We build machine tool gearboxes and need an electromagnetic multi-plate clutch. It couples a shaft to a gear that otherwise runs free on it.

1. It transmits at least 400 Nm while slipping, with coil and oil at working temperature.
2. It slides on a horizontal 55 mm shaft with a 16 × 10 mm key and fills the 70 mm between shaft shoulder and shaft nut. The shaft turns at up to 2,000 rpm.
3. The gear carries a drive cup, 190 mm inside and 202 mm outside. Eight equally spaced slots with radial sides, each 27° wide, run from 15 to 65 mm from the shaft shoulder and are open at the cup's mouth.
4. Current is 24 V DC, at most 3 A. It arrives through one existing brush, 6 mm wide, which rides at 200 mm diameter with its middle 5.5 mm from the shaft shoulder. It returns through the shaft.
5. When the current stops, the clutch lets go by itself and the gear turns freely.
6. It runs in splashed mineral oil at up to 90 °C.
7. Fitters take up wear through the cup's slots, with the clutch on its shaft. Once gear and cup are drawn off, worn plates come off without removing the hub.
8. Mass is at most 13 kg, so that one fitter can handle it.
9. We need 400 a year. This is a mid-priced industrial product: cost matters, but less than a stopped machine.
10. The maker is a machining shop that winds its own coils. Our numbers will not pay for forging or blanking dies.

---

The hard part is fitting 400 Nm inside a 190 mm cup with less than 3 A. The clutch must also let go cleanly, so magnetism left in the steel must not hold it shut.

**Where the flux goes**

I can send the flux through the plates or keep the plates outside the magnetic loop. Flux through the plates would clamp them directly, with no nut, but then the plates must be bare magnetic steel, touching one another. Residual flux would hold every face, and the gear would drag. I put the pack outside the magnet. A separate armature is pulled towards the poles and squeezes the pack through a nut on its rim. The pack stops the armature 0.3 mm short of the poles, and that gap weakens the residual flux for as long as it is kept.

The magnet body is turned from annealed S235, with a coil groove from 99 to 131 mm diameter, 35 mm deep. The armature, also S235, is 12 mm thick and faces the poles from 74 to 99 mm and from 131 to 148 mm. That is about 7,100 mm² before pin holes and the bore's chamfer. At 1.55 T the pull is 1.55² × 0.0071 / (2 × 4π × 10⁻⁷) = 6.8 kN.

The coil has 685 turns of 0.75 mm wire. At a mean diameter of 115 mm that is 248 m and 9.8 ohms, so it draws 2.45 A and 59 W cold. At 120 °C the resistance is about 13.6 ohms, which leaves 1.76 A × 685 = 1,206 ampere-turns. Two 0.3 mm gaps at 1.55 T take 740 of them; the rest drives the steel. I estimate 6.8 kN at a 0.3 mm gap and 5.6 kN at 0.4 mm, still to be tested.

A steel spacer between body and shaft nut would touch the inner pole and lie only 0.05 mm from the armature's bore. Flux would enter the armature sideways there and pull nothing. The spacer bush is therefore stainless 303. For the same reason the nut has a recess 162 mm across and 7 mm deep, which keeps its skirt 2.5 mm from the outer pole's teeth.

**How many faces**

The linings run from 160 to 186 mm diameter, a mean friction radius of 86.7 mm. I assume a friction coefficient of 0.08 in oil. Release springs and plate waves take 208 N of the pull, so twelve faces give 12 × 0.08 × 6,592 × 0.0867 = 549 Nm. Friction in teeth and lugs takes about a tenth, leaving an estimated 495 Nm. At a 0.4 mm gap it is 405 Nm. Ten faces would give 412 Nm at 0.3 mm but only about 340 Nm at 0.4 mm, so I take twelve: six outer plates between seven inner ones.

Each inner plate is a 1 mm C45 core with a 0.7 mm sintered bronze lining on both sides. Its 77 tooth spaces slide on involute teeth of module 2 on the body. One plate passes up to 67 Nm, or 866 N at the pitch circle. Over 231 mm² of flank that is 3.7 MPa, and 15 MPa if only a quarter of the teeth bear. At the key, 400 Nm makes 14.5 kN. On 50 × 4 mm in the body that is 73 MPa. A cold coil may pull 8.9 kN, and then the plates slip only at about 650 Nm; that raises the teeth to 24 MPa and the keyway to 118 MPa, below the 185 MPa or so at which S235 this thick yields. How the plates wear the soft teeth is to be tested.

The outer plates are 1.5 mm spring steel with eight lugs, 26.5° wide, for the cup's 27° slots. The slots leave about 0.4 mm of play at each side, so the cup holds the plates off the body's teeth, where they have 0.75 mm.

**Letting go**

Flat outer plates would save stroke, but nothing would part them from the oiled linings. I set four waves, 0.25 mm high, into each. Flattening six plates takes 1.5 mm of stroke, and 1.2 mm of slack under the nut makes 2.7 mm. Four springs under pins in the inner pole push the armature back with 93 N when open and 143 N when engaged. Armature and nut weigh about 2 kg.

The open gap is 3.0 mm. With the hot coil the field there is about 0.25 T, which pulls roughly 180 N, or an estimated 260 N with the flux that spreads round the pole edges, so the clutch still starts to close against 93 N.

Wear closes the engaged gap, and steel on steel could keep the gear driven after switch-off. A brass shim, 0.15 mm thick, therefore covers the inner pole. Both poles are level, so it holds the armature off the outer one too. I assume a coercive field of 200 A/m in the annealed S235. Over about 150 mm of steel that leaves 30 ampere-turns. Across two 0.15 mm gaps they make 0.126 T and pull 45 N, against the springs' 143 N. A 0.1 mm shim would leave 100 N, and bare poles with 0.03 mm of roughness between them about 1.1 kN. The spacer bush clamps the shim to the body.

**Following the wear**

Wear thins the pack, so the armature comes closer to the poles. Shims would mean stripping the pack at every reset. A slit nut on an M150 × 1.5 thread can be clamped at any angle: 0.05 mm is a turn of 12°. Holes in its rim take a pin spanner, and two notches let a feeler reach the gap. The nut can follow 3 mm of wear, 0.25 mm a face. The plates' bores, 151 mm at the least, pass over the 150 mm armature, so only the nut has to come off to change them.

**Bringing in the current**

The slip ring is hardened 42CrMo4, ground on its track. It is 8 mm wide, with 7 mm flat between the chamfers for the 6 mm brush. Two millimetres of cast epoxy separate it from the body's flange, and a 1 mm phenolic washer separates it from the backing ring. The backing ring bears directly on a steel shoulder, so the clamping force goes mainly into steel, not through the insulation. One lead runs in a channel in the body's rear face from coil to ring; the other is soldered to the body.

**Making it**

At 400 a year, body, armature, bush, nut and rings are turned from billet, bar or tube. The body needs a run-out groove for the gear shaper, and a coil groove open to one face. Plate blanks are laser-cut, which needs no blanking die. The outer plates are then tempered between waved dies. The brass shim is etched from sheet, which needs no die and leaves no burr. The 5,600 linings a year do justify a pressing die; they are sintered on to nickel-plated cores, then ground and grooved. The coil is wound, taped and potted in epoxy. Dowels, bush screws and clamp screw are bought.

**Assembly**

The backing ring is pressed on to the body, then washer and slip ring are fitted from the rear. Liner and coil go in, the leads are soldered, and both resins are poured. Drive pins, springs, release pins and shim follow, then the plates, an inner one first and last. The armature drops over the drive pins. The bush goes on and two screws from the rear hold it and the shim. The nut is screwed on, the gap set to 0.25 to 0.3 mm, and the clamp screw tightened.

**Check against the brief**

1. *Torque:* to be tested. I estimate 495 Nm at 0.3 mm. At 0.4 mm there is next to no reserve, hence the tight setting.
2. *Shaft:* met, with a 55 H7 bore, a keyway 16 mm wide and 4.3 mm deep, and 50 + 0.15 + 19.85 = 70 mm over body, shim and bush. At 2,000 rpm the slip ring's plain section sees about 3.4 MPa of hoop stress, and its lead recess several times that, still little for hardened steel. Four drillings offset the nut's slit and screw; balance is to be tested.
3. *Cup:* met. The lugs reach 201 mm in the 202 mm cup and stay between 22 and 47 mm from the shoulder, slack and wear included; the slots run from 15 to 65 mm. The clamp screw's head clears the cup's bore by 1.9 mm.
4. *Supply and brush:* met, at 2.45 A cold against 3 A allowed, and less when warm. The brush covers 2.5 to 8.5 mm from the shoulder, the ring's flat 2 to 9 mm.
5. *Release:* the springs exceed the weight of armature and nut more than four times. Residual pull and oil drag are to be tested. Once wear has closed the gap, the brass shim still keeps armature and poles 0.15 mm apart, where I estimate 45 N of residual pull. Its thickness has to be confirmed by test against the springs' 143 N before any clutch goes to a customer, and it brings each reset of the gap forward.
6. *Oil at 90 °C:* resin seals the winding; coil temperature is to be tested.
7. *Wear and plate change:* met for access: the nut's spanner holes stay between 46 and 61 mm from the shoulder, inside the slots, and the tightest plate bore is 1 mm larger than the armature. The time between resets is open. From a 0.3 mm gap the armature reaches the shim after 0.0125 mm of wear on each of twelve faces, half of what a bare pole would allow, and from 0.25 mm after only 0.008 mm. Then the shim takes the force instead of the pack. Torque can then drop below 400 Nm. The gap needs regular resets, and each one stops the machine. Before release, wear has to be measured and the interval put to the buyer; if it is too short, the magnet must pull harder so that the gap can start wider. At the end of the 3 mm, about 4 mm of full thread still carries the nut.
8. *Mass:* met, about 11 kg against 13 kg.
9. *Volume and cost:* the processes suit 400 a year; not costed, which has to be done before release.
10. *Tooling:* met, with no forging or blanking dies.

design.py (build123d, millimetres) builds the pieces and their assembly, and ends with product, the parts list, where each made piece names the folder of its shop programs.

FILE: design.py
"""Slip-ring electromagnetic multi-plate clutch: 400 Nm, 24 V DC, 55 mm bore."""
from math import acos, copysign, cos, degrees, radians, sin, tan

from build123d import *


# Shaft seat: 55 H7, keyway to DIN 6885 for a 16 x 10 key
BORE, KEY_W, KEY_DEPTH, KEY_ANGLE, LENGTH = 55, 16, 4.3, 49, 70
BREAK, EDGE, CHAMFER = 0.3, 0.5, 1

# Slip ring and insulation
RING_D, RING_W, RING_Z = 200, 8, 1.5
FLANGE_D, RING_BORE = 174, 178
LOCK_W, LOCK_DEPTH = 3, 1  # grooves in flange and ring that the cast insulation locks into
WASHER_D, WASHER_T = 196, 1
WASHER_Z, LOCK_Z = RING_Z + RING_W, RING_Z + (RING_W - LOCK_W) / 2
SHOULDER_Z = WASHER_Z + WASHER_T

# Plate pack: 12 oiled faces (friction 0.08) at a mean radius of 86.7. With a hot coil, and less the springs and
# the friction in teeth and lugs, they carry 495 Nm at a gap of 0.3 and 405 Nm at the widest gap of 0.4
PACK_D, BACKING_T = 186, 10
PACK_BORE, OUTER_BORE = 160, 158.5  # linings; outer plates, which the cup holds clear of the teeth
OUTER_PLATES, OUTER_T = 6, 1.5
WAVES, WAVE_H = 4, 0.25  # the outer plates spring back with about 65 N and part the pack
CORE_T, LINING_T = 1, 0.7
LUGS, LUG_D, LUG_SPAN, LUG_ANGLE, LUG_R = 8, 201, 26.5, 18.5, 0.8
OIL_GROOVES, OIL_W, OIL_ANGLE = 12, 3, 5
RILLS, RILL_ANGLE = 4, 60  # ring grooves that break the oil film
OIL_DEPTH, WEAR = 0.45, 3  # the pack may wear by 0.25 a face
RILL_RADII = [(PACK_BORE + (PACK_D - PACK_BORE) * (i + 1) / (RILLS + 1)) / 2 for i in range(RILLS)]
INNER_T = CORE_T + 2 * LINING_T
PLATE_PITCH = INNER_T + OUTER_T + WAVE_H
PACK_Z = SHOULDER_Z + BACKING_T
PACK_TOP = PACK_Z + OUTER_PLATES * PLATE_PITCH + INNER_T

# Stub involute teeth between body and inner plates; under them the gear shaper's run-out groove and the backing ring's seat
MODULE, TEETH, PRESSURE_ANGLE = 2, 77, 20  # the plates pass over the armature once the nut is off
BACKLASH, TIP_PLAY, RELIEF_W = 0.3, 0.5, 4.5
SEAT_D, SEAT_L, SEAT_TIGHT = 158, 6, 0.05  # H7/p6
TIP_D, ROOT_D, CORE_BORE = MODULE * (TEETH + 1.5), MODULE * (TEETH - 2.5), MODULE * (TEETH - 1.5)
RELIEF_D, RELIEF_Z = ROOT_D - EDGE, SHOULDER_Z + SEAT_L
TEETH_Z = RELIEF_Z + RELIEF_W

# Spacer bush and armature
COLLAR_D, COLLAR_T, BOSS_D, BOSS_H = 82.5, 4.7, 72, 0.3
GUIDE_D, GUIDE_PLAY = 74, 0.1
SLACK = 1.2  # between the nut and the released pack
STROKE = SLACK + OUTER_PLATES * WAVE_H
ARMATURE_T, AIR_GAP = 12, 0.3  # the gap is that of the engaged clutch
THREAD_D, THREAD_PITCH, THREAD_CHAMFER = 150, 1.5, 1.5  # M150 x 1.5 6H/6g
ARMATURE_TOP = LENGTH - BOSS_H - COLLAR_T
ARMATURE_Z = ARMATURE_TOP - ARMATURE_T
POLE_Z = ARMATURE_Z - STROKE - AIR_GAP
SHIM_D, SHIM_T, SHIM_PLAY = 98, 0.15, 0.5  # brass on the inner pole; it parts armature and poles once wear has closed the gap
BUSH_Z = POLE_Z + SHIM_T  # the bush clamps the shim

# Adjusting nut; its angles count from the slit
NUT_T, SLIT_W, SLIT_ANGLE = 13, 1.5, 198.5
NOTCH_W, NOTCH_H, NOTCH_ANGLE = 14.5, 8, 95.5
SPANNER_D, SPANNER_DEPTH, SPANNER_Z, SPANNER_ANGLES = 8.5, 4, 7, (42.5, 68, 126)
NUT_SIDES = (0, 180)  # notch and holes repeat on the far side
BALANCE_DEPTH, BALANCE_ANGLES = 8, (180, 189, 198, 207)  # drillings that make up for slit, screw hole and screw
RIM_HOLES = [(side + a, SPANNER_DEPTH) for side in NUT_SIDES for a in SPANNER_ANGLES] + [(a, BALANCE_DEPTH) for a in BALANCE_ANGLES]
DIMPLE_D, DIMPLE_DEPTH, DIMPLE_R, DIMPLE_ANGLE = 3.5, 1, 82, 9
SCREW_R, SCREW_Z, COUNTERBORE_D = 86, 6.5, 11
SCREW_D, SCREW_L, SCREW_SEAT, SCREW_CLEAR, TAP_DEPTH = 6, 30, 18, 6.6, 32
SCREW_PITCH, TAP_DRILL, TAP_DRILL_DEPTH = 1, 5, 35
NUT_Z = PACK_TOP + SLACK
SKIRT_D, SKIRT_H = 162, ARMATURE_Z - NUT_Z + WEAR  # a recess keeps the nut from shunting the outer pole

# Coil groove and the way of the leads; with the coil at 120 C the poles pull 6.8 kN across 0.3, 5.6 kN across 0.4 and 260 N open
GROOVE_IN, GROOVE_OUT, GROOVE_Z = 99, 131, 15
LINER_T, TAPE_T, RESIN_T, RESIN_DROP = 0.5, 0.4, 0.6, 0.5
LEAD_W, LEAD_DEPTH, LEAD_END_R, LEAD_ANGLE = 8, 7, 44, 90
LEAD_PITCH, LEAD_HOLE, LEAD_Z, LEAD_BEND, SOLDER_R = 4, 2, 5, 5, 92
COIL_R = (GROOVE_IN + GROOVE_OUT) / 4
TAPE_Z = GROOVE_Z + LINER_T
TAPE_H = POLE_Z - RESIN_DROP - RESIN_T - TAPE_Z
COIL_Z = TAPE_Z + TAPE_T
RING_LEAD = COIL_R + LEAD_PITCH / 2, SOLDER_R + LEAD_W / 2  # radii at the coil and at the solder joint
BODY_LEAD = COIL_R - LEAD_PITCH / 2, LEAD_END_R - LEAD_W / 2

# Drive pins (ISO 8734), release pins and bush screws (ISO 4762); their angles count from the keyway
DOWELS, DOWEL_R, DOWEL_ANGLE, DOWEL_CLEAR = 2, 44, -36, 6.2
DOWEL_D, DOWEL_L, DOWEL_LEAD, DOWEL_Z = 6, 28, 1.2, 35
DOWEL_OVER, DOWEL_SEAT = 0.012, 5.98  # m6 pin in a P7 hole
PINS, PIN_R, PIN_ANGLE = 4, 43, DOWEL_ANGLE + 45
PIN_D, PIN_PLAY, PIN_L, PIN_TIP_D, PIN_TIP_L = 8, 0.2, 16, 6.5, 4  # the play lets oil out; the tip can't enter the spring
SPRING_D, SPRING_WIRE, SPRING_L, SPRING_FREE = 7.5, 1, 19, 24
REAM_STOCK, REAM_SHORT = 0.2, 1  # the reamer stops short of a blind hole's floor
BOLTS, BOLT_R, BOLT_ANGLE = 2, 33, DOWEL_ANGLE + 90
BOLT_D, BOLT_L, BOLT_Z, BOLT_CLEAR, BOLT_RECESS = 4, 40, 17, 4.3, 7.5
BOLT_DRILL, BOLT_DRILL_DEPTH, BOLT_TAP_DEPTH = 3.3, 12, 9
PIN_Z = ARMATURE_Z - PIN_L
SPRING_Z = PIN_Z - SPRING_L

ON_BASE = (Align.CENTER, Align.CENTER, Align.MIN)
OUTWARD = (Align.MIN, Align.CENTER, Align.MIN)


def polar(radius, angle):
    return radius * cos(radians(angle)), radius * sin(radians(angle))


DOWEL_XY = [polar(DOWEL_R, DOWEL_ANGLE + i * 360 / DOWELS) for i in range(DOWELS)]
PIN_XY = [polar(PIN_R, PIN_ANGLE + i * 360 / PINS) for i in range(PINS)]
BOLT_XY = [polar(BOLT_R, BOLT_ANGLE + i * 360 / BOLTS) for i in range(BOLTS)]
LEAD_XY = [polar(start, LEAD_ANGLE) for start, _ in (RING_LEAD, BODY_LEAD)]


def ring(outside, inside, height, edge=0):
    """A plain ring that stands on z = 0, its four edges chamfered by edge."""
    with BuildPart() as part:
        with BuildSketch():
            Circle(outside / 2)
            Circle(inside / 2, mode=Mode.SUBTRACT)
        extrude(amount=height)
        if edge:
            chamfer(part.edges().filter_by(GeomType.CIRCLE), edge)
    return part.part


def keyway():
    with BuildPart() as cutter:
        Box(BORE / 2 + KEY_DEPTH, KEY_W, LENGTH, align=OUTWARD)
    return cutter.part


def lead_channel():
    """The radial channel in the rear of body and slip ring."""
    with BuildPart() as cutter:
        with BuildSketch():
            with Locations(polar((LEAD_END_R + SOLDER_R) / 2, LEAD_ANGLE)):
                SlotCenterToCenter(SOLDER_R - LEAD_END_R, LEAD_W, rotation=LEAD_ANGLE)
        extrude(amount=LEAD_DEPTH)
    return cutter.part


def lock_band():
    """The ribs of the cast insulation, which fill a groove in the flange and one in the slip ring."""
    return Pos(Z=LOCK_Z) * ring(RING_BORE + 2 * LOCK_DEPTH, FLANGE_D - 2 * LOCK_DEPTH, LOCK_W)


def lead_room(start, end):
    """The room that a lead takes in the resin, from the coil to its solder joint."""
    with BuildPart() as room:
        with BuildLine(Plane.XZ):
            FilletPolyline((start, COIL_Z), (start, LEAD_Z), (end + copysign(EDGE, end - start), LEAD_Z), radius=LEAD_BEND)
        with BuildSketch(Plane((start, 0, COIL_Z))):
            Circle(LEAD_HOLE / 2)
        sweep()
    return Rot(Z=LEAD_ANGLE) * room.part


def drilling(diameter, depth):
    """A blind hole along +z that ends in a 118 degree point."""
    radius = diameter / 2
    with BuildPart() as cutter:
        with BuildSketch(Plane.XZ):
            Polygon((0, 0), (radius, 0), (radius, depth), (0, depth + radius / tan(radians(59))), align=None)
        revolve(axis=Axis.Z)
    return cutter.part


def toothed_disc(root_d, tip_d, backlash=0):
    """The outline of the spline, each tooth widened by backlash."""
    pitch_d, pressure = MODULE * TEETH, radians(PRESSURE_ANGLE)

    def half_tooth(d):
        roll = acos(pitch_d * cos(pressure) / d)
        return 90 / TEETH + degrees(backlash / pitch_d + tan(pressure) - pressure - tan(roll) + roll)

    def flank(tooth, side):
        return [polar(d / 2, tooth * 360 / TEETH + side * half_tooth(d)) for d in (root_d, pitch_d, tip_d)]

    with BuildSketch() as disc:
        with BuildLine():
            for tooth in range(TEETH):
                rising, falling = flank(tooth, -1), flank(tooth, 1)
                ThreePointArc(*rising)
                RadiusArc(falling[-1], rising[-1], tip_d / 2)
                ThreePointArc(*falling)
                Line(falling[0], flank(tooth + 1, -1)[0])
        make_face()
    return disc.sketch


def make_magnet_body():
    with BuildPart() as body:
        Cylinder(FLANGE_D / 2, SHOULDER_Z, align=ON_BASE)
        chamfer(body.edges().sort_by(Axis.Z)[0], EDGE)
        Cylinder(SEAT_D / 2, RELIEF_Z, align=ON_BASE)
        chamfer(body.edges().sort_by(Axis.Z)[-1], BREAK)
        Cylinder(RELIEF_D / 2, TEETH_Z, align=ON_BASE)
        with Locations((0, 0, TEETH_Z)):
            Cylinder(TIP_D / 2, POLE_Z - TEETH_Z, align=ON_BASE)
        chamfer(body.edges().sort_by(Axis.Z)[-1], EDGE)
        with BuildSketch(Plane.XY.offset(TEETH_Z)):
            Circle(FLANGE_D / 2)
            add(toothed_disc(ROOT_D, TIP_D + 2 * TIP_PLAY), mode=Mode.SUBTRACT)
        extrude(amount=POLE_Z, mode=Mode.SUBTRACT)
        Hole(BORE / 2)
        chamfer(body.edges().filter_by(GeomType.CIRCLE).filter_by(lambda e: e.is_closed).group_by(SortBy.RADIUS)[0], EDGE)
        add(keyway(), mode=Mode.SUBTRACT)
        with Locations((0, 0, GROOVE_Z)):
            add(ring(GROOVE_OUT, GROOVE_IN, POLE_Z), mode=Mode.SUBTRACT)
        for places, d, floor in (DOWEL_XY, DOWEL_SEAT, DOWEL_Z - REAM_SHORT), (PIN_XY, PIN_D, SPRING_Z):
            with Locations(*[(x, y, floor) for x, y in places]):
                Cylinder(round(d - REAM_STOCK, 1) / 2, POLE_Z, align=ON_BASE, mode=Mode.SUBTRACT)
                with Locations((0, 0, REAM_SHORT)):
                    Cylinder(d / 2, POLE_Z, align=ON_BASE, mode=Mode.SUBTRACT)
        with Locations(*[Pos(xy) * Rot(X=180) for xy in BOLT_XY]):
            CounterBoreHole(BOLT_CLEAR / 2, BOLT_RECESS / 2, BOLT_Z)
        add([lock_band(), lead_channel()], mode=Mode.SUBTRACT)
        with Locations(polar(COIL_R, LEAD_ANGLE)):
            Cylinder(LEAD_W / 2, GROOVE_Z, align=ON_BASE, mode=Mode.SUBTRACT)
    return body.part


def make_coil_liner():
    with BuildPart() as liner:
        add(ring(GROOVE_OUT - EDGE, GROOVE_IN + EDGE, LINER_T))
        with Locations(*LEAD_XY):
            Hole(LEAD_HOLE / 2)
    return liner.part


def taped_coil():
    return ring(GROOVE_OUT - 2 * RESIN_T, GROOVE_IN + 2 * RESIN_T, TAPE_H)


def make_coil():
    cover = RESIN_T + TAPE_T
    return ring(GROOVE_OUT - 2 * cover, GROOVE_IN + 2 * cover, TAPE_H - 2 * TAPE_T)


def make_coil_tape():
    with BuildPart() as tape:
        add(taped_coil())
        with Locations((0, 0, TAPE_T)):
            add(make_coil(), mode=Mode.SUBTRACT)
        with Locations(*LEAD_XY):
            Cylinder(LEAD_HOLE / 2, TAPE_T, align=ON_BASE, mode=Mode.SUBTRACT)
    return tape.part


def make_potting():
    with BuildPart() as potting:
        add(ring(GROOVE_OUT, GROOVE_IN, TAPE_H + RESIN_T))
        add(taped_coil(), mode=Mode.SUBTRACT)
    return potting.part


def make_ring_insulation():
    with BuildPart() as resin:
        add([ring(RING_BORE, FLANGE_D, WASHER_Z), lock_band(), lead_channel()])
        with Locations(polar(COIL_R, LEAD_ANGLE)):
            Cylinder(LEAD_W / 2, GROOVE_Z, align=ON_BASE)
        split(bisect_by=Plane.XY.offset(RING_Z))
        add([lead_room(*RING_LEAD), lead_room(*BODY_LEAD)], mode=Mode.SUBTRACT)
    return resin.part


def make_insulating_washer():
    return ring(WASHER_D, FLANGE_D + EDGE, WASHER_T)


def make_slip_ring():
    with BuildPart() as slip_ring:
        add(ring(RING_D, RING_BORE, RING_W, EDGE))
        with Locations((0, 0, -RING_Z)):
            add([lock_band(), lead_channel()], mode=Mode.SUBTRACT)
    return slip_ring.part


def make_backing_ring():
    return ring(PACK_D, SEAT_D - SEAT_TIGHT, BACKING_T, EDGE)


def make_inner_plate():
    with BuildPart() as plate:
        with BuildSketch():
            Circle(PACK_D / 2)
            add(toothed_disc(CORE_BORE, TIP_D + 2 * TIP_PLAY, BACKLASH), mode=Mode.SUBTRACT)
        extrude(amount=CORE_T)
    return plate.part


def make_lining():
    with BuildPart() as lining:
        add(ring(PACK_D, PACK_BORE, LINING_T))
        with BuildSketch(Plane.XZ):
            half = OIL_DEPTH * tan(radians(RILL_ANGLE / 2))
            with Locations(*[(radius, LINING_T) for radius in RILL_RADII]):
                Polygon((-half, 0), (0, -OIL_DEPTH), (half, 0), align=None)
        revolve(axis=Axis.Z, mode=Mode.SUBTRACT)
        with Locations((0, 0, LINING_T - OIL_DEPTH)), PolarLocations(0, OIL_GROOVES, OIL_ANGLE):
            Box(PACK_D, OIL_W, LINING_T, align=OUTWARD, mode=Mode.SUBTRACT)
    return lining.part


def outer_blank(thickness=OUTER_T):
    with BuildPart() as blank:
        with BuildSketch() as outline:
            with PolarLocations(0, LUGS):
                Polygon((PACK_BORE / 4, 0), polar(PACK_BORE / 2, -LUG_SPAN / 2), polar(LUG_D, -LUG_SPAN / 2),
                        polar(LUG_D, LUG_SPAN / 2), polar(PACK_BORE / 2, LUG_SPAN / 2), align=None)
            Circle(LUG_D / 2, mode=Mode.INTERSECT)
            Circle(PACK_D / 2)
            fillet(outline.edges().filter_by(GeomType.LINE).vertices(), LUG_R)
            Circle(OUTER_BORE / 2, mode=Mode.SUBTRACT)
        extrude(amount=thickness)
    return blank.part


def waved_ring(height):
    """A ring that covers an outer plate, raised from a sine wave whose troughs lie on z = 0."""
    steps = 12 * WAVES
    angles = [360 * i / steps for i in range(steps)]
    with BuildLine() as rims:
        for d in OUTER_BORE - 2 * CHAMFER, LUG_D + 2 * CHAMFER:
            Spline(*[(*polar(d / 2, a), WAVE_H * sin(radians(WAVES * a / 2)) ** 2) for a in angles], periodic=True)
    return Solid.extrude(Face.make_surface_from_curves(*rims.edges()), (0, 0, height))


def make_outer_plate():
    with BuildPart() as plate:
        with Locations((0, 0, -OUTER_T)):
            add(outer_blank(3 * OUTER_T))
        add(waved_ring(OUTER_T), mode=Mode.INTERSECT)
    return plate.part


def make_armature():
    with BuildPart() as armature:
        add(ring(THREAD_D, GUIDE_D, ARMATURE_T))
        for face, size in (0, CHAMFER), (-1, THREAD_CHAMFER):
            chamfer(armature.edges().group_by(Axis.Z)[face].sort_by(SortBy.RADIUS)[-1], size)
        with Locations(*DOWEL_XY):
            Hole(DOWEL_CLEAR / 2)
        holes, bore = armature.edges().filter_by(GeomType.CIRCLE).group_by(SortBy.RADIUS)[:2]
        chamfer(holes.group_by(Axis.Z)[-1] + bore, EDGE)
    return armature.part


def make_adjusting_nut():
    seat = Plane((SCREW_R, SCREW_SEAT, SCREW_Z), z_dir=(0, -1, 0))
    with BuildPart() as nut:
        add(ring(PACK_D, THREAD_D, NUT_T))
        chamfer(nut.edges().group_by(Axis.Z)[-1], CHAMFER)
        chamfer(nut.edges().group_by(Axis.Z)[0].sort_by(SortBy.RADIUS)[-1], BREAK)
        Cylinder(SKIRT_D / 2, SKIRT_H, align=ON_BASE, mode=Mode.SUBTRACT)
        for side in NUT_SIDES:
            with Locations(Rot(Z=side + NOTCH_ANGLE)):  # a feeler gauge reaches the air gap here
                Box(PACK_D, NOTCH_W, NOTCH_H, align=OUTWARD, mode=Mode.SUBTRACT)
        for angle, depth in RIM_HOLES:
            with Locations(Rot(Z=angle) * Pos(PACK_D / 2, 0, SPANNER_Z) * Rot(Y=-90)):
                add(drilling(SPANNER_D, depth), mode=Mode.SUBTRACT)
        with BuildSketch(seat):
            Circle(COUNTERBORE_D / 2)
        extrude(amount=-PACK_D / 2, mode=Mode.SUBTRACT)
        with Locations(seat):
            add(drilling(SCREW_CLEAR, SCREW_SEAT), mode=Mode.SUBTRACT)
            add(drilling(TAP_DRILL, TAP_DRILL_DEPTH), mode=Mode.SUBTRACT)
            Cylinder(SCREW_D / 2, TAP_DEPTH, align=ON_BASE, mode=Mode.SUBTRACT)
        with Locations((*polar(DIMPLE_R, DIMPLE_ANGLE), NUT_T - DIMPLE_DEPTH)):
            Cone(0, DIMPLE_D / 2, DIMPLE_DEPTH, align=ON_BASE, mode=Mode.SUBTRACT)
        Box(PACK_D, SLIT_W, NUT_T, align=OUTWARD, mode=Mode.SUBTRACT)
    return nut.part


def make_pole_shim():
    with BuildPart() as shim:
        add(ring(SHIM_D, BORE + SHIM_PLAY, SHIM_T))
        Box(BORE / 2 + KEY_DEPTH + SHIM_PLAY, KEY_W + SHIM_PLAY, SHIM_T, align=OUTWARD, mode=Mode.SUBTRACT)
        for places, d in (DOWEL_XY, DOWEL_CLEAR), (PIN_XY, PIN_D + SHIM_PLAY), (BOLT_XY, BOLT_CLEAR):
            with Locations(*places):
                Hole(d / 2)
    return shim.part


def make_spacer_bush():
    with BuildPart() as bush:
        Cylinder((GUIDE_D - GUIDE_PLAY) / 2, ARMATURE_TOP - BUSH_Z, align=ON_BASE)
        chamfer(bush.edges().sort_by(Axis.Z)[0], EDGE)
        for d, height in (COLLAR_D, COLLAR_T), (BOSS_D, BOSS_H):
            with BuildSketch(bush.faces().sort_by(Axis.Z)[-1]):
                Circle(d / 2)
            extrude(amount=height)
        chamfer(bush.edges().filter_by(GeomType.CIRCLE).group_by(SortBy.RADIUS)[-1], BREAK)
        Hole(BORE / 2)
        chamfer(bush.edges().filter_by(GeomType.CIRCLE).group_by(SortBy.RADIUS)[0], EDGE)
        add(keyway(), mode=Mode.SUBTRACT)
        with Locations(*BOLT_XY):
            add(drilling(BOLT_DRILL, BOLT_DRILL_DEPTH), mode=Mode.SUBTRACT)
            Cylinder(BOLT_D / 2, BOLT_TAP_DEPTH, align=ON_BASE, mode=Mode.SUBTRACT)
    return bush.part


def make_release_pin():
    with BuildPart() as pin:
        Cylinder((PIN_D - PIN_PLAY) / 2, PIN_L - PIN_TIP_L, align=ON_BASE)
        Cylinder(PIN_TIP_D / 2, PIN_L, align=ON_BASE)
        chamfer(pin.edges().sort_by(Axis.Z)[-1], EDGE)
    return pin.part


def make_release_spring():
    return ring(SPRING_D, SPRING_D - 2 * SPRING_WIRE, SPRING_L)


def make_drive_pin():
    radius = (DOWEL_D + DOWEL_OVER) / 2
    with BuildPart() as pin:
        Cone(radius - DOWEL_LEAD * tan(radians(15)), radius, DOWEL_LEAD, align=ON_BASE)
        extrude(pin.faces().sort_by(Axis.Z)[-1], DOWEL_L - DOWEL_LEAD)
        fillet(pin.edges().sort_by(Axis.Z)[-1], EDGE)
    return pin.part


def make_clamp_screw():
    head_r, head_h, rim_h, crown_r, socket, socket_depth = 5.25, 3.3, 0.5, 2.4, 4, 2  # ISO 7380 M6
    with BuildPart() as screw:
        with BuildSketch(Plane.XZ):
            with BuildLine():
                Polyline((crown_r, head_h), (0, head_h), (0, 0), (head_r, 0), (head_r, rim_h))
                RadiusArc((crown_r, head_h), (head_r, rim_h), SCREW_D)
            make_face()
        revolve(axis=Axis.Z)
        with Locations((0, 0, -SCREW_L)):
            Cylinder(SCREW_D / 2, SCREW_L, align=ON_BASE)
        chamfer(screw.edges().sort_by(Axis.Z)[0], EDGE)
        with BuildSketch(Plane.XY.offset(head_h)):
            RegularPolygon(socket / 2, 6, major_radius=False)
        extrude(amount=-socket_depth, mode=Mode.SUBTRACT)
    return screw.part


def make_bush_screw():
    head_r, head_h, socket, socket_depth = 3.5, 4, 3, 2.2  # ISO 4762 M4
    with BuildPart() as screw:
        Cylinder(head_r, head_h, align=ON_BASE)
        chamfer(screw.edges().sort_by(Axis.Z)[-1], BREAK)
        with Locations((0, 0, -BOLT_L)):
            Cylinder(BOLT_D / 2, BOLT_L, align=ON_BASE)
        chamfer(screw.edges().sort_by(Axis.Z)[0], EDGE)
        with BuildSketch(Plane.XY.offset(head_h)):
            RegularPolygon(socket / 2, 6, major_radius=False)
        extrude(amount=-socket_depth, mode=Mode.SUBTRACT)
    return screw.part


if __name__ == "__main__":
    keyed, slit = Rot(Z=KEY_ANGLE), Rot(Z=SLIT_ANGLE)
    screw_place = slit * Location((SCREW_R, SCREW_SEAT, NUT_Z + SCREW_Z), (-90, 0, 0))
    core_levels = [PACK_Z + LINING_T + i * PLATE_PITCH for i in range(OUTER_PLATES + 1)]
    outer_levels = [PACK_Z + INNER_T + i * PLATE_PITCH for i in range(OUTER_PLATES)]
    lining_sides = Rot(Z=2 * OIL_ANGLE) * Rot(X=180), Pos(Z=CORE_T)
    inner_plate, lining, outer_plate = make_inner_plate(), make_lining(), make_outer_plate()
    drive_pin, release_pin, release_spring = make_drive_pin(), make_release_pin(), make_release_spring()
    bush_screw = make_bush_screw()

    assembly = Compound(children=[
        keyed * make_magnet_body(),  # Magnet body-1
        keyed * Location((0, 0, GROOVE_Z)) * make_coil_liner(),  # Coil liner-1
        keyed * Location((0, 0, COIL_Z)) * make_coil(),  # Coil-1
        keyed * Location((0, 0, TAPE_Z)) * make_coil_tape(),  # Coil tape-1
        keyed * Location((0, 0, TAPE_Z)) * make_potting(),  # Potting-1
        keyed * make_ring_insulation(),  # Ring insulation-1
        keyed * Location((0, 0, WASHER_Z)) * make_insulating_washer(),  # Insulating washer-1
        keyed * Location((0, 0, RING_Z)) * make_slip_ring(),  # Slip ring-1
        keyed * Location((0, 0, SHOULDER_Z)) * make_backing_ring(),  # Backing ring-1
        *[keyed * Location((0, 0, z)) * inner_plate for z in core_levels],  # Inner plate
        *[keyed * Location((0, 0, z)) * side * lining for z in core_levels for side in lining_sides],  # Lining
        *[Location((0, 0, z), LUG_ANGLE) * outer_plate for z in outer_levels],  # Outer plate
        *[keyed * Location((x, y, DOWEL_Z)) * drive_pin for x, y in DOWEL_XY],  # Drive pin
        *[keyed * Location((x, y, SPRING_Z)) * release_spring for x, y in PIN_XY],  # Release spring
        *[keyed * Location((x, y, PIN_Z)) * release_pin for x, y in PIN_XY],  # Release pin
        keyed * Location((0, 0, ARMATURE_Z)) * make_armature(),  # Armature-1
        keyed * Location((0, 0, POLE_Z)) * make_pole_shim(),  # Pole shim-1
        keyed * Location((0, 0, BUSH_Z)) * make_spacer_bush(),  # Spacer bush-1
        *[keyed * Location((x, y, BOLT_Z), (180, 0, 0)) * bush_screw for x, y in BOLT_XY],  # Bush screw
        slit * Location((0, 0, NUT_Z)) * make_adjusting_nut(),  # Adjusting nut-1
        screw_place * make_clamp_screw(),  # Clamp screw-1
    ])

    def made(name, material, finish, **more):
        return {name: {"folder": name.lower().replace(" ", "_"), "material": material, "finish": finish, **more}}

    def thread(male, start, end):
        return [{"male": male, "d": THREAD_D, "pitch": THREAD_PITCH, "from": [0, 0, start], "to": [0, 0, end]}]

    def on_body(xy, z):
        return list((keyed * Pos(*xy, z)).position)

    def in_channel(radius, z):
        return on_body(polar(radius, LEAD_ANGLE), z)

    def lead(name, radii, copy, net, colour, length):
        start, end = radii
        way = copysign(1, end - start)
        return {"name": name, "after": "@taped coil",
                "ends": {"coil": {"on": "Coil-1", "by": "lead", "at": in_channel(start, COIL_Z), "out": down},
                         "joint": {"on": copy, "by": "solder", "at": in_channel(end, LEAD_Z), "out": in_channel(-way, 0)}},
                "runs": [["coil", length, "joint"]],
                "wires": [[net, "coil.1", "joint.1", f"AWG20 PTFE {colour}", 2.45]]}

    def put(*copies, way=(0, 0, 1)):
        return {"put": list(copies), "from": list(way), "travel": LENGTH}

    def numbered(name, count):
        return [f"{name}-{n + 1}" for n in range(count)]

    def turn_plates(angle):
        return {f"slip {n}": angle for n in outers}

    def flatten_waves(by):
        return {f"pack play {n}": -by for n in outers}

    def inner_body(n):
        return f"inner plate {n}" if n > 1 else "magnet"  # the first one stays on the backing ring

    up, down = [0, 0, 1], [0, 0, -1]
    screw_axis = [*polar(1, SLIT_ANGLE + 90), 0]
    outers, inners, pins = range(1, OUTER_PLATES + 1), range(1, OUTER_PLATES + 2), range(1, PINS + 1)
    linings = numbered("Lining", 2 * len(inners))

    facing, stacking = [], []
    for n in inners:
        faced = [{"put": [f"Lining-{2 * n - 1}"]}, put(f"Inner plate-{n}"), put(f"Lining-{2 * n}")]
        facing.append({"group": f"faced plate {n}", "steps": faced})
        stacking.append(put(f"@faced plate {n}"))
        if n in outers:
            stacking.append(put(f"Outer plate-{n}"))

    product = {
        "name": "Electromagnetic multi-plate clutch",
        "yearly": 400,
        "part_of": "machine tool gearbox",
        "pieces": {
            **made("Magnet body", "mild steel S235", "steel"),
            **made("Coil liner", "aramid paper", "#d8c9a0 plastic"),
            **made("Coil", "copper winding", "copper"),
            **made("Coil tape", "insulation winding", "#e8e0cc plastic"),
            **made("Potting", "cast epoxy", "#8a2f1c plastic"),
            **made("Ring insulation", "cast epoxy", "#8a2f1c plastic"),
            **made("Insulating washer", "phenolic laminate", "#1c1210 plastic"),
            **made("Slip ring", "alloy steel 42CrMo4", "steel"),
            **made("Backing ring", "steel C45", "blackened steel"),
            **made("Inner plate", "steel C45", "nickel"),
            **made("Lining", "sintered bronze", "bronze"),
            **made("Outer plate", "spring steel", "steel"),
            **made("Release spring", "spring steel", "steel"),
            **made("Release pin", "tool steel O1", "steel"),
            **made("Armature", "mild steel S235", "steel", threads=thread(True, 0, ARMATURE_T)),
            **made("Pole shim", "brass", "brass"),
            **made("Spacer bush", "stainless steel 303", "stainless steel"),
            **made("Adjusting nut", "steel C45", "steel", threads=thread(False, SKIRT_H, NUT_T)),
            "Drive pin": {"bought": f"hardened dowel pin {DOWEL_D} m6 x {DOWEL_L}, steel, ISO 8734", "material": "hardened steel, 60 HRC",
                          "finish": "ground steel", "grams": 6.2},
            "Bush screw": {"bought": f"ISO4762 M{BOLT_D}x{BOLT_L}", "finish": "blackened steel"},
            # Tightened to 3.5 Nm, it closes the slit with 2.9 kN and the nut holds 200 Nm on its thread
            "Clamp screw": {"bought": f"ISO7380 M{SCREW_D}x{SCREW_L}", "finish": "blackened steel"},  # with a locking patch
        },
        "bodies": {
            "magnet": ["Magnet body-1"],  # turns with the machine's shaft, up to 2000 rpm
            "armature": ["Armature-1"],
            "nut": ["Adjusting nut-1"],
            "screw": ["Clamp screw-1"],
            **{inner_body(n): [f"Inner plate-{n}", *linings[2 * n - 2:2 * n]] for n in inners[1:]},
            **{f"outer plate {n}": [f"Outer plate-{n}"] for n in outers},
            **{f"pin {n}": [f"Release pin-{n}"] for n in pins},
        },
        "joins": [
            ["Backing ring-1", "Magnet body-1", "press"],
            *[[copy, "Magnet body-1", "press"] for copy in numbered("Drive pin", DOWELS)],
            *[["Ring insulation-1", copy, "glue"] for copy in ("Magnet body-1", "Slip ring-1", "Insulating washer-1")],
            *[["Potting-1", copy, "glue"] for copy in ("Magnet body-1", "Coil tape-1", "Coil liner-1")],
            ["Coil tape-1", "Coil-1", "glue"],
            # Sinter bond: the bronze fuses to the plated core in the furnace, under load and without a filler
            *[[f"Lining-{2 * n - side}", f"Inner plate-{n}", "braze"] for n in inners for side in (0, 1)],
        ],
        "joints": [
            # The coil pulls the armature in against 143 N of springs, which hold it out with 93 N
            {"name": "engage", "type": "slide", "on": "magnet", "moves": "armature",
             "at": [0, 0, ARMATURE_Z], "axis": down, "range": [0, STROKE], "after": flatten_waves(WAVE_H)},
            {"name": "adjust", "type": "screw", "on": "armature", "moves": "nut", "at": [0, 0, NUT_Z], "axis": up,
             "pitch": THREAD_PITCH, "range": [360 * (z - NUT_Z) / THREAD_PITCH for z in (PACK_TOP, ARMATURE_TOP)],
             "after": {"unclamp": 180}, "comes_out": True, "holds_by": ["Adjusting nut-1", "Armature-1"]},
            {"name": "unclamp", "type": "screw", "on": "nut", "moves": "screw", "at": list(screw_place.position),
             "axis": screw_axis, "pitch": SCREW_PITCH, "range": [0, 360 * (SCREW_L - SCREW_SEAT)], "comes_out": True},
            # Each inner plate slides on the teeth; its travel counts from the one under it
            *[{"name": f"pack play {n}", "type": "slide", "on": inner_body(n), "moves": inner_body(n + 1),
               "at": [0, 0, core_levels[n]], "axis": up, "range": [-WAVE_H, SLACK], "holds_by": "load"} for n in outers],
            # The machine's cup centres the outer plates by their lugs and turns them as one; each rides on the plate under it
            *[{"name": f"slip {n}", "type": "hinge", "on": inner_body(n), "moves": f"outer plate {n}",
               "at": [0, 0, z], "axis": up} for n, z in zip(outers, outer_levels)],
            *[{"name": f"release {n}", "type": "slide", "on": "magnet", "moves": f"pin {n}",
               "at": on_body(xy, PIN_Z), "axis": down, "range": [0, STROKE]} for n, xy in zip(pins, PIN_XY)],
        ],
        "stops": [
            {"joint": "engage", "at": 0, "between": ["Armature-1", "Spacer bush-1"]},
            {"joint": "engage", "at": STROKE, "between": ["Adjusting nut-1", linings[-1]]},
            *[{"joint": f"pack play {n}", "at": SLACK, "between": [linings[-1], "Adjusting nut-1"]} for n in outers],
        ],
        "followers": [{"joint": f"release {n}", "between": [f"Release pin-{n}", "Armature-1"], "toward": -1} for n in pins],
        "springs": [{"copy": f"Release spring-{n}", "from": ["magnet", on_body(xy, SPRING_Z)], "to": [f"pin {n}", on_body(xy, PIN_Z)]}
                    for n, xy in zip(pins, PIN_XY)],
        # The leads are soldered with rosin flux to tinned spots, with body and ring preheated to 150 C, and tested before the pour
        # The machine has the fused 24 V supply, switch, varistor and brush; the current returns through its shaft
        "harnesses": [lead("Ring lead", RING_LEAD, "Slip ring-1", "+24V", "red", 46),
                      lead("Body lead", BODY_LEAD, "Magnet body-1", "0V", "black", 24)],
        "order": [
            *facing,
            {"group": "taped coil", "steps": [{"put": ["Coil-1"]}, {"put": ["Coil tape-1"], "in_place": "wound"}]},
            {"put": ["Magnet body-1"]},
            put("Backing ring-1"),
            put("Insulating washer-1", way=down),
            put("Slip ring-1", way=down),  # a pot jig centres its ground track on the shaft bore until the resin has cured
            put("Coil liner-1"),
            put("@taped coil"),
            {"put": ["Potting-1"], "in_place": "poured"},  # a plug dams the lead hole meanwhile
            {"put": ["Ring insulation-1"], "in_place": "poured"},  # rear face up
            put(*numbered("Drive pin", DOWELS)),
            put(*numbered("Release spring", PINS)),
            put(*numbered("Release pin", PINS)),
            put("Pole shim-1"),
            *stacking,
            put("Armature-1"),
            put("Spacer bush-1"),
            put(*numbered("Bush screw", BOLTS), way=down),  # tightened with a keyed mandrel through bush and body
            put("Adjusting nut-1"),  # screwed on until the engaged gap is 0.25 to 0.3
            put("Clamp screw-1", way=screw_axis),
        ],
        "show": [
            {"move": turn_plates(90), "seconds": 2, "steady": True},
            {"move": {"engage": STROKE, **flatten_waves(WAVE_H), **turn_plates(105)}, "seconds": 0.6, "steady": True},
            {"move": {"engage": STROKE}, "seconds": 1.4},
            {"move": {"engage": 0, **flatten_waves(0), **turn_plates(115)}, "seconds": 0.5, "steady": True},
            {"move": turn_plates(180), "seconds": 1.5, "steady": True},
        ],
        "spec": {
            "volts": 24, "watts": 59, "size": [LUG_D, LUG_D, LENGTH], "grams": 11000,
            "mates": [["Magnet body-1", f"keyed hub {BORE}"], ["Spacer bush-1", f"keyed hub {BORE}", [0, 0, LENGTH], up]],
            "loads": [{"on": "Backing ring-1", "newtons": 8900, "way": down}],
        },
    }
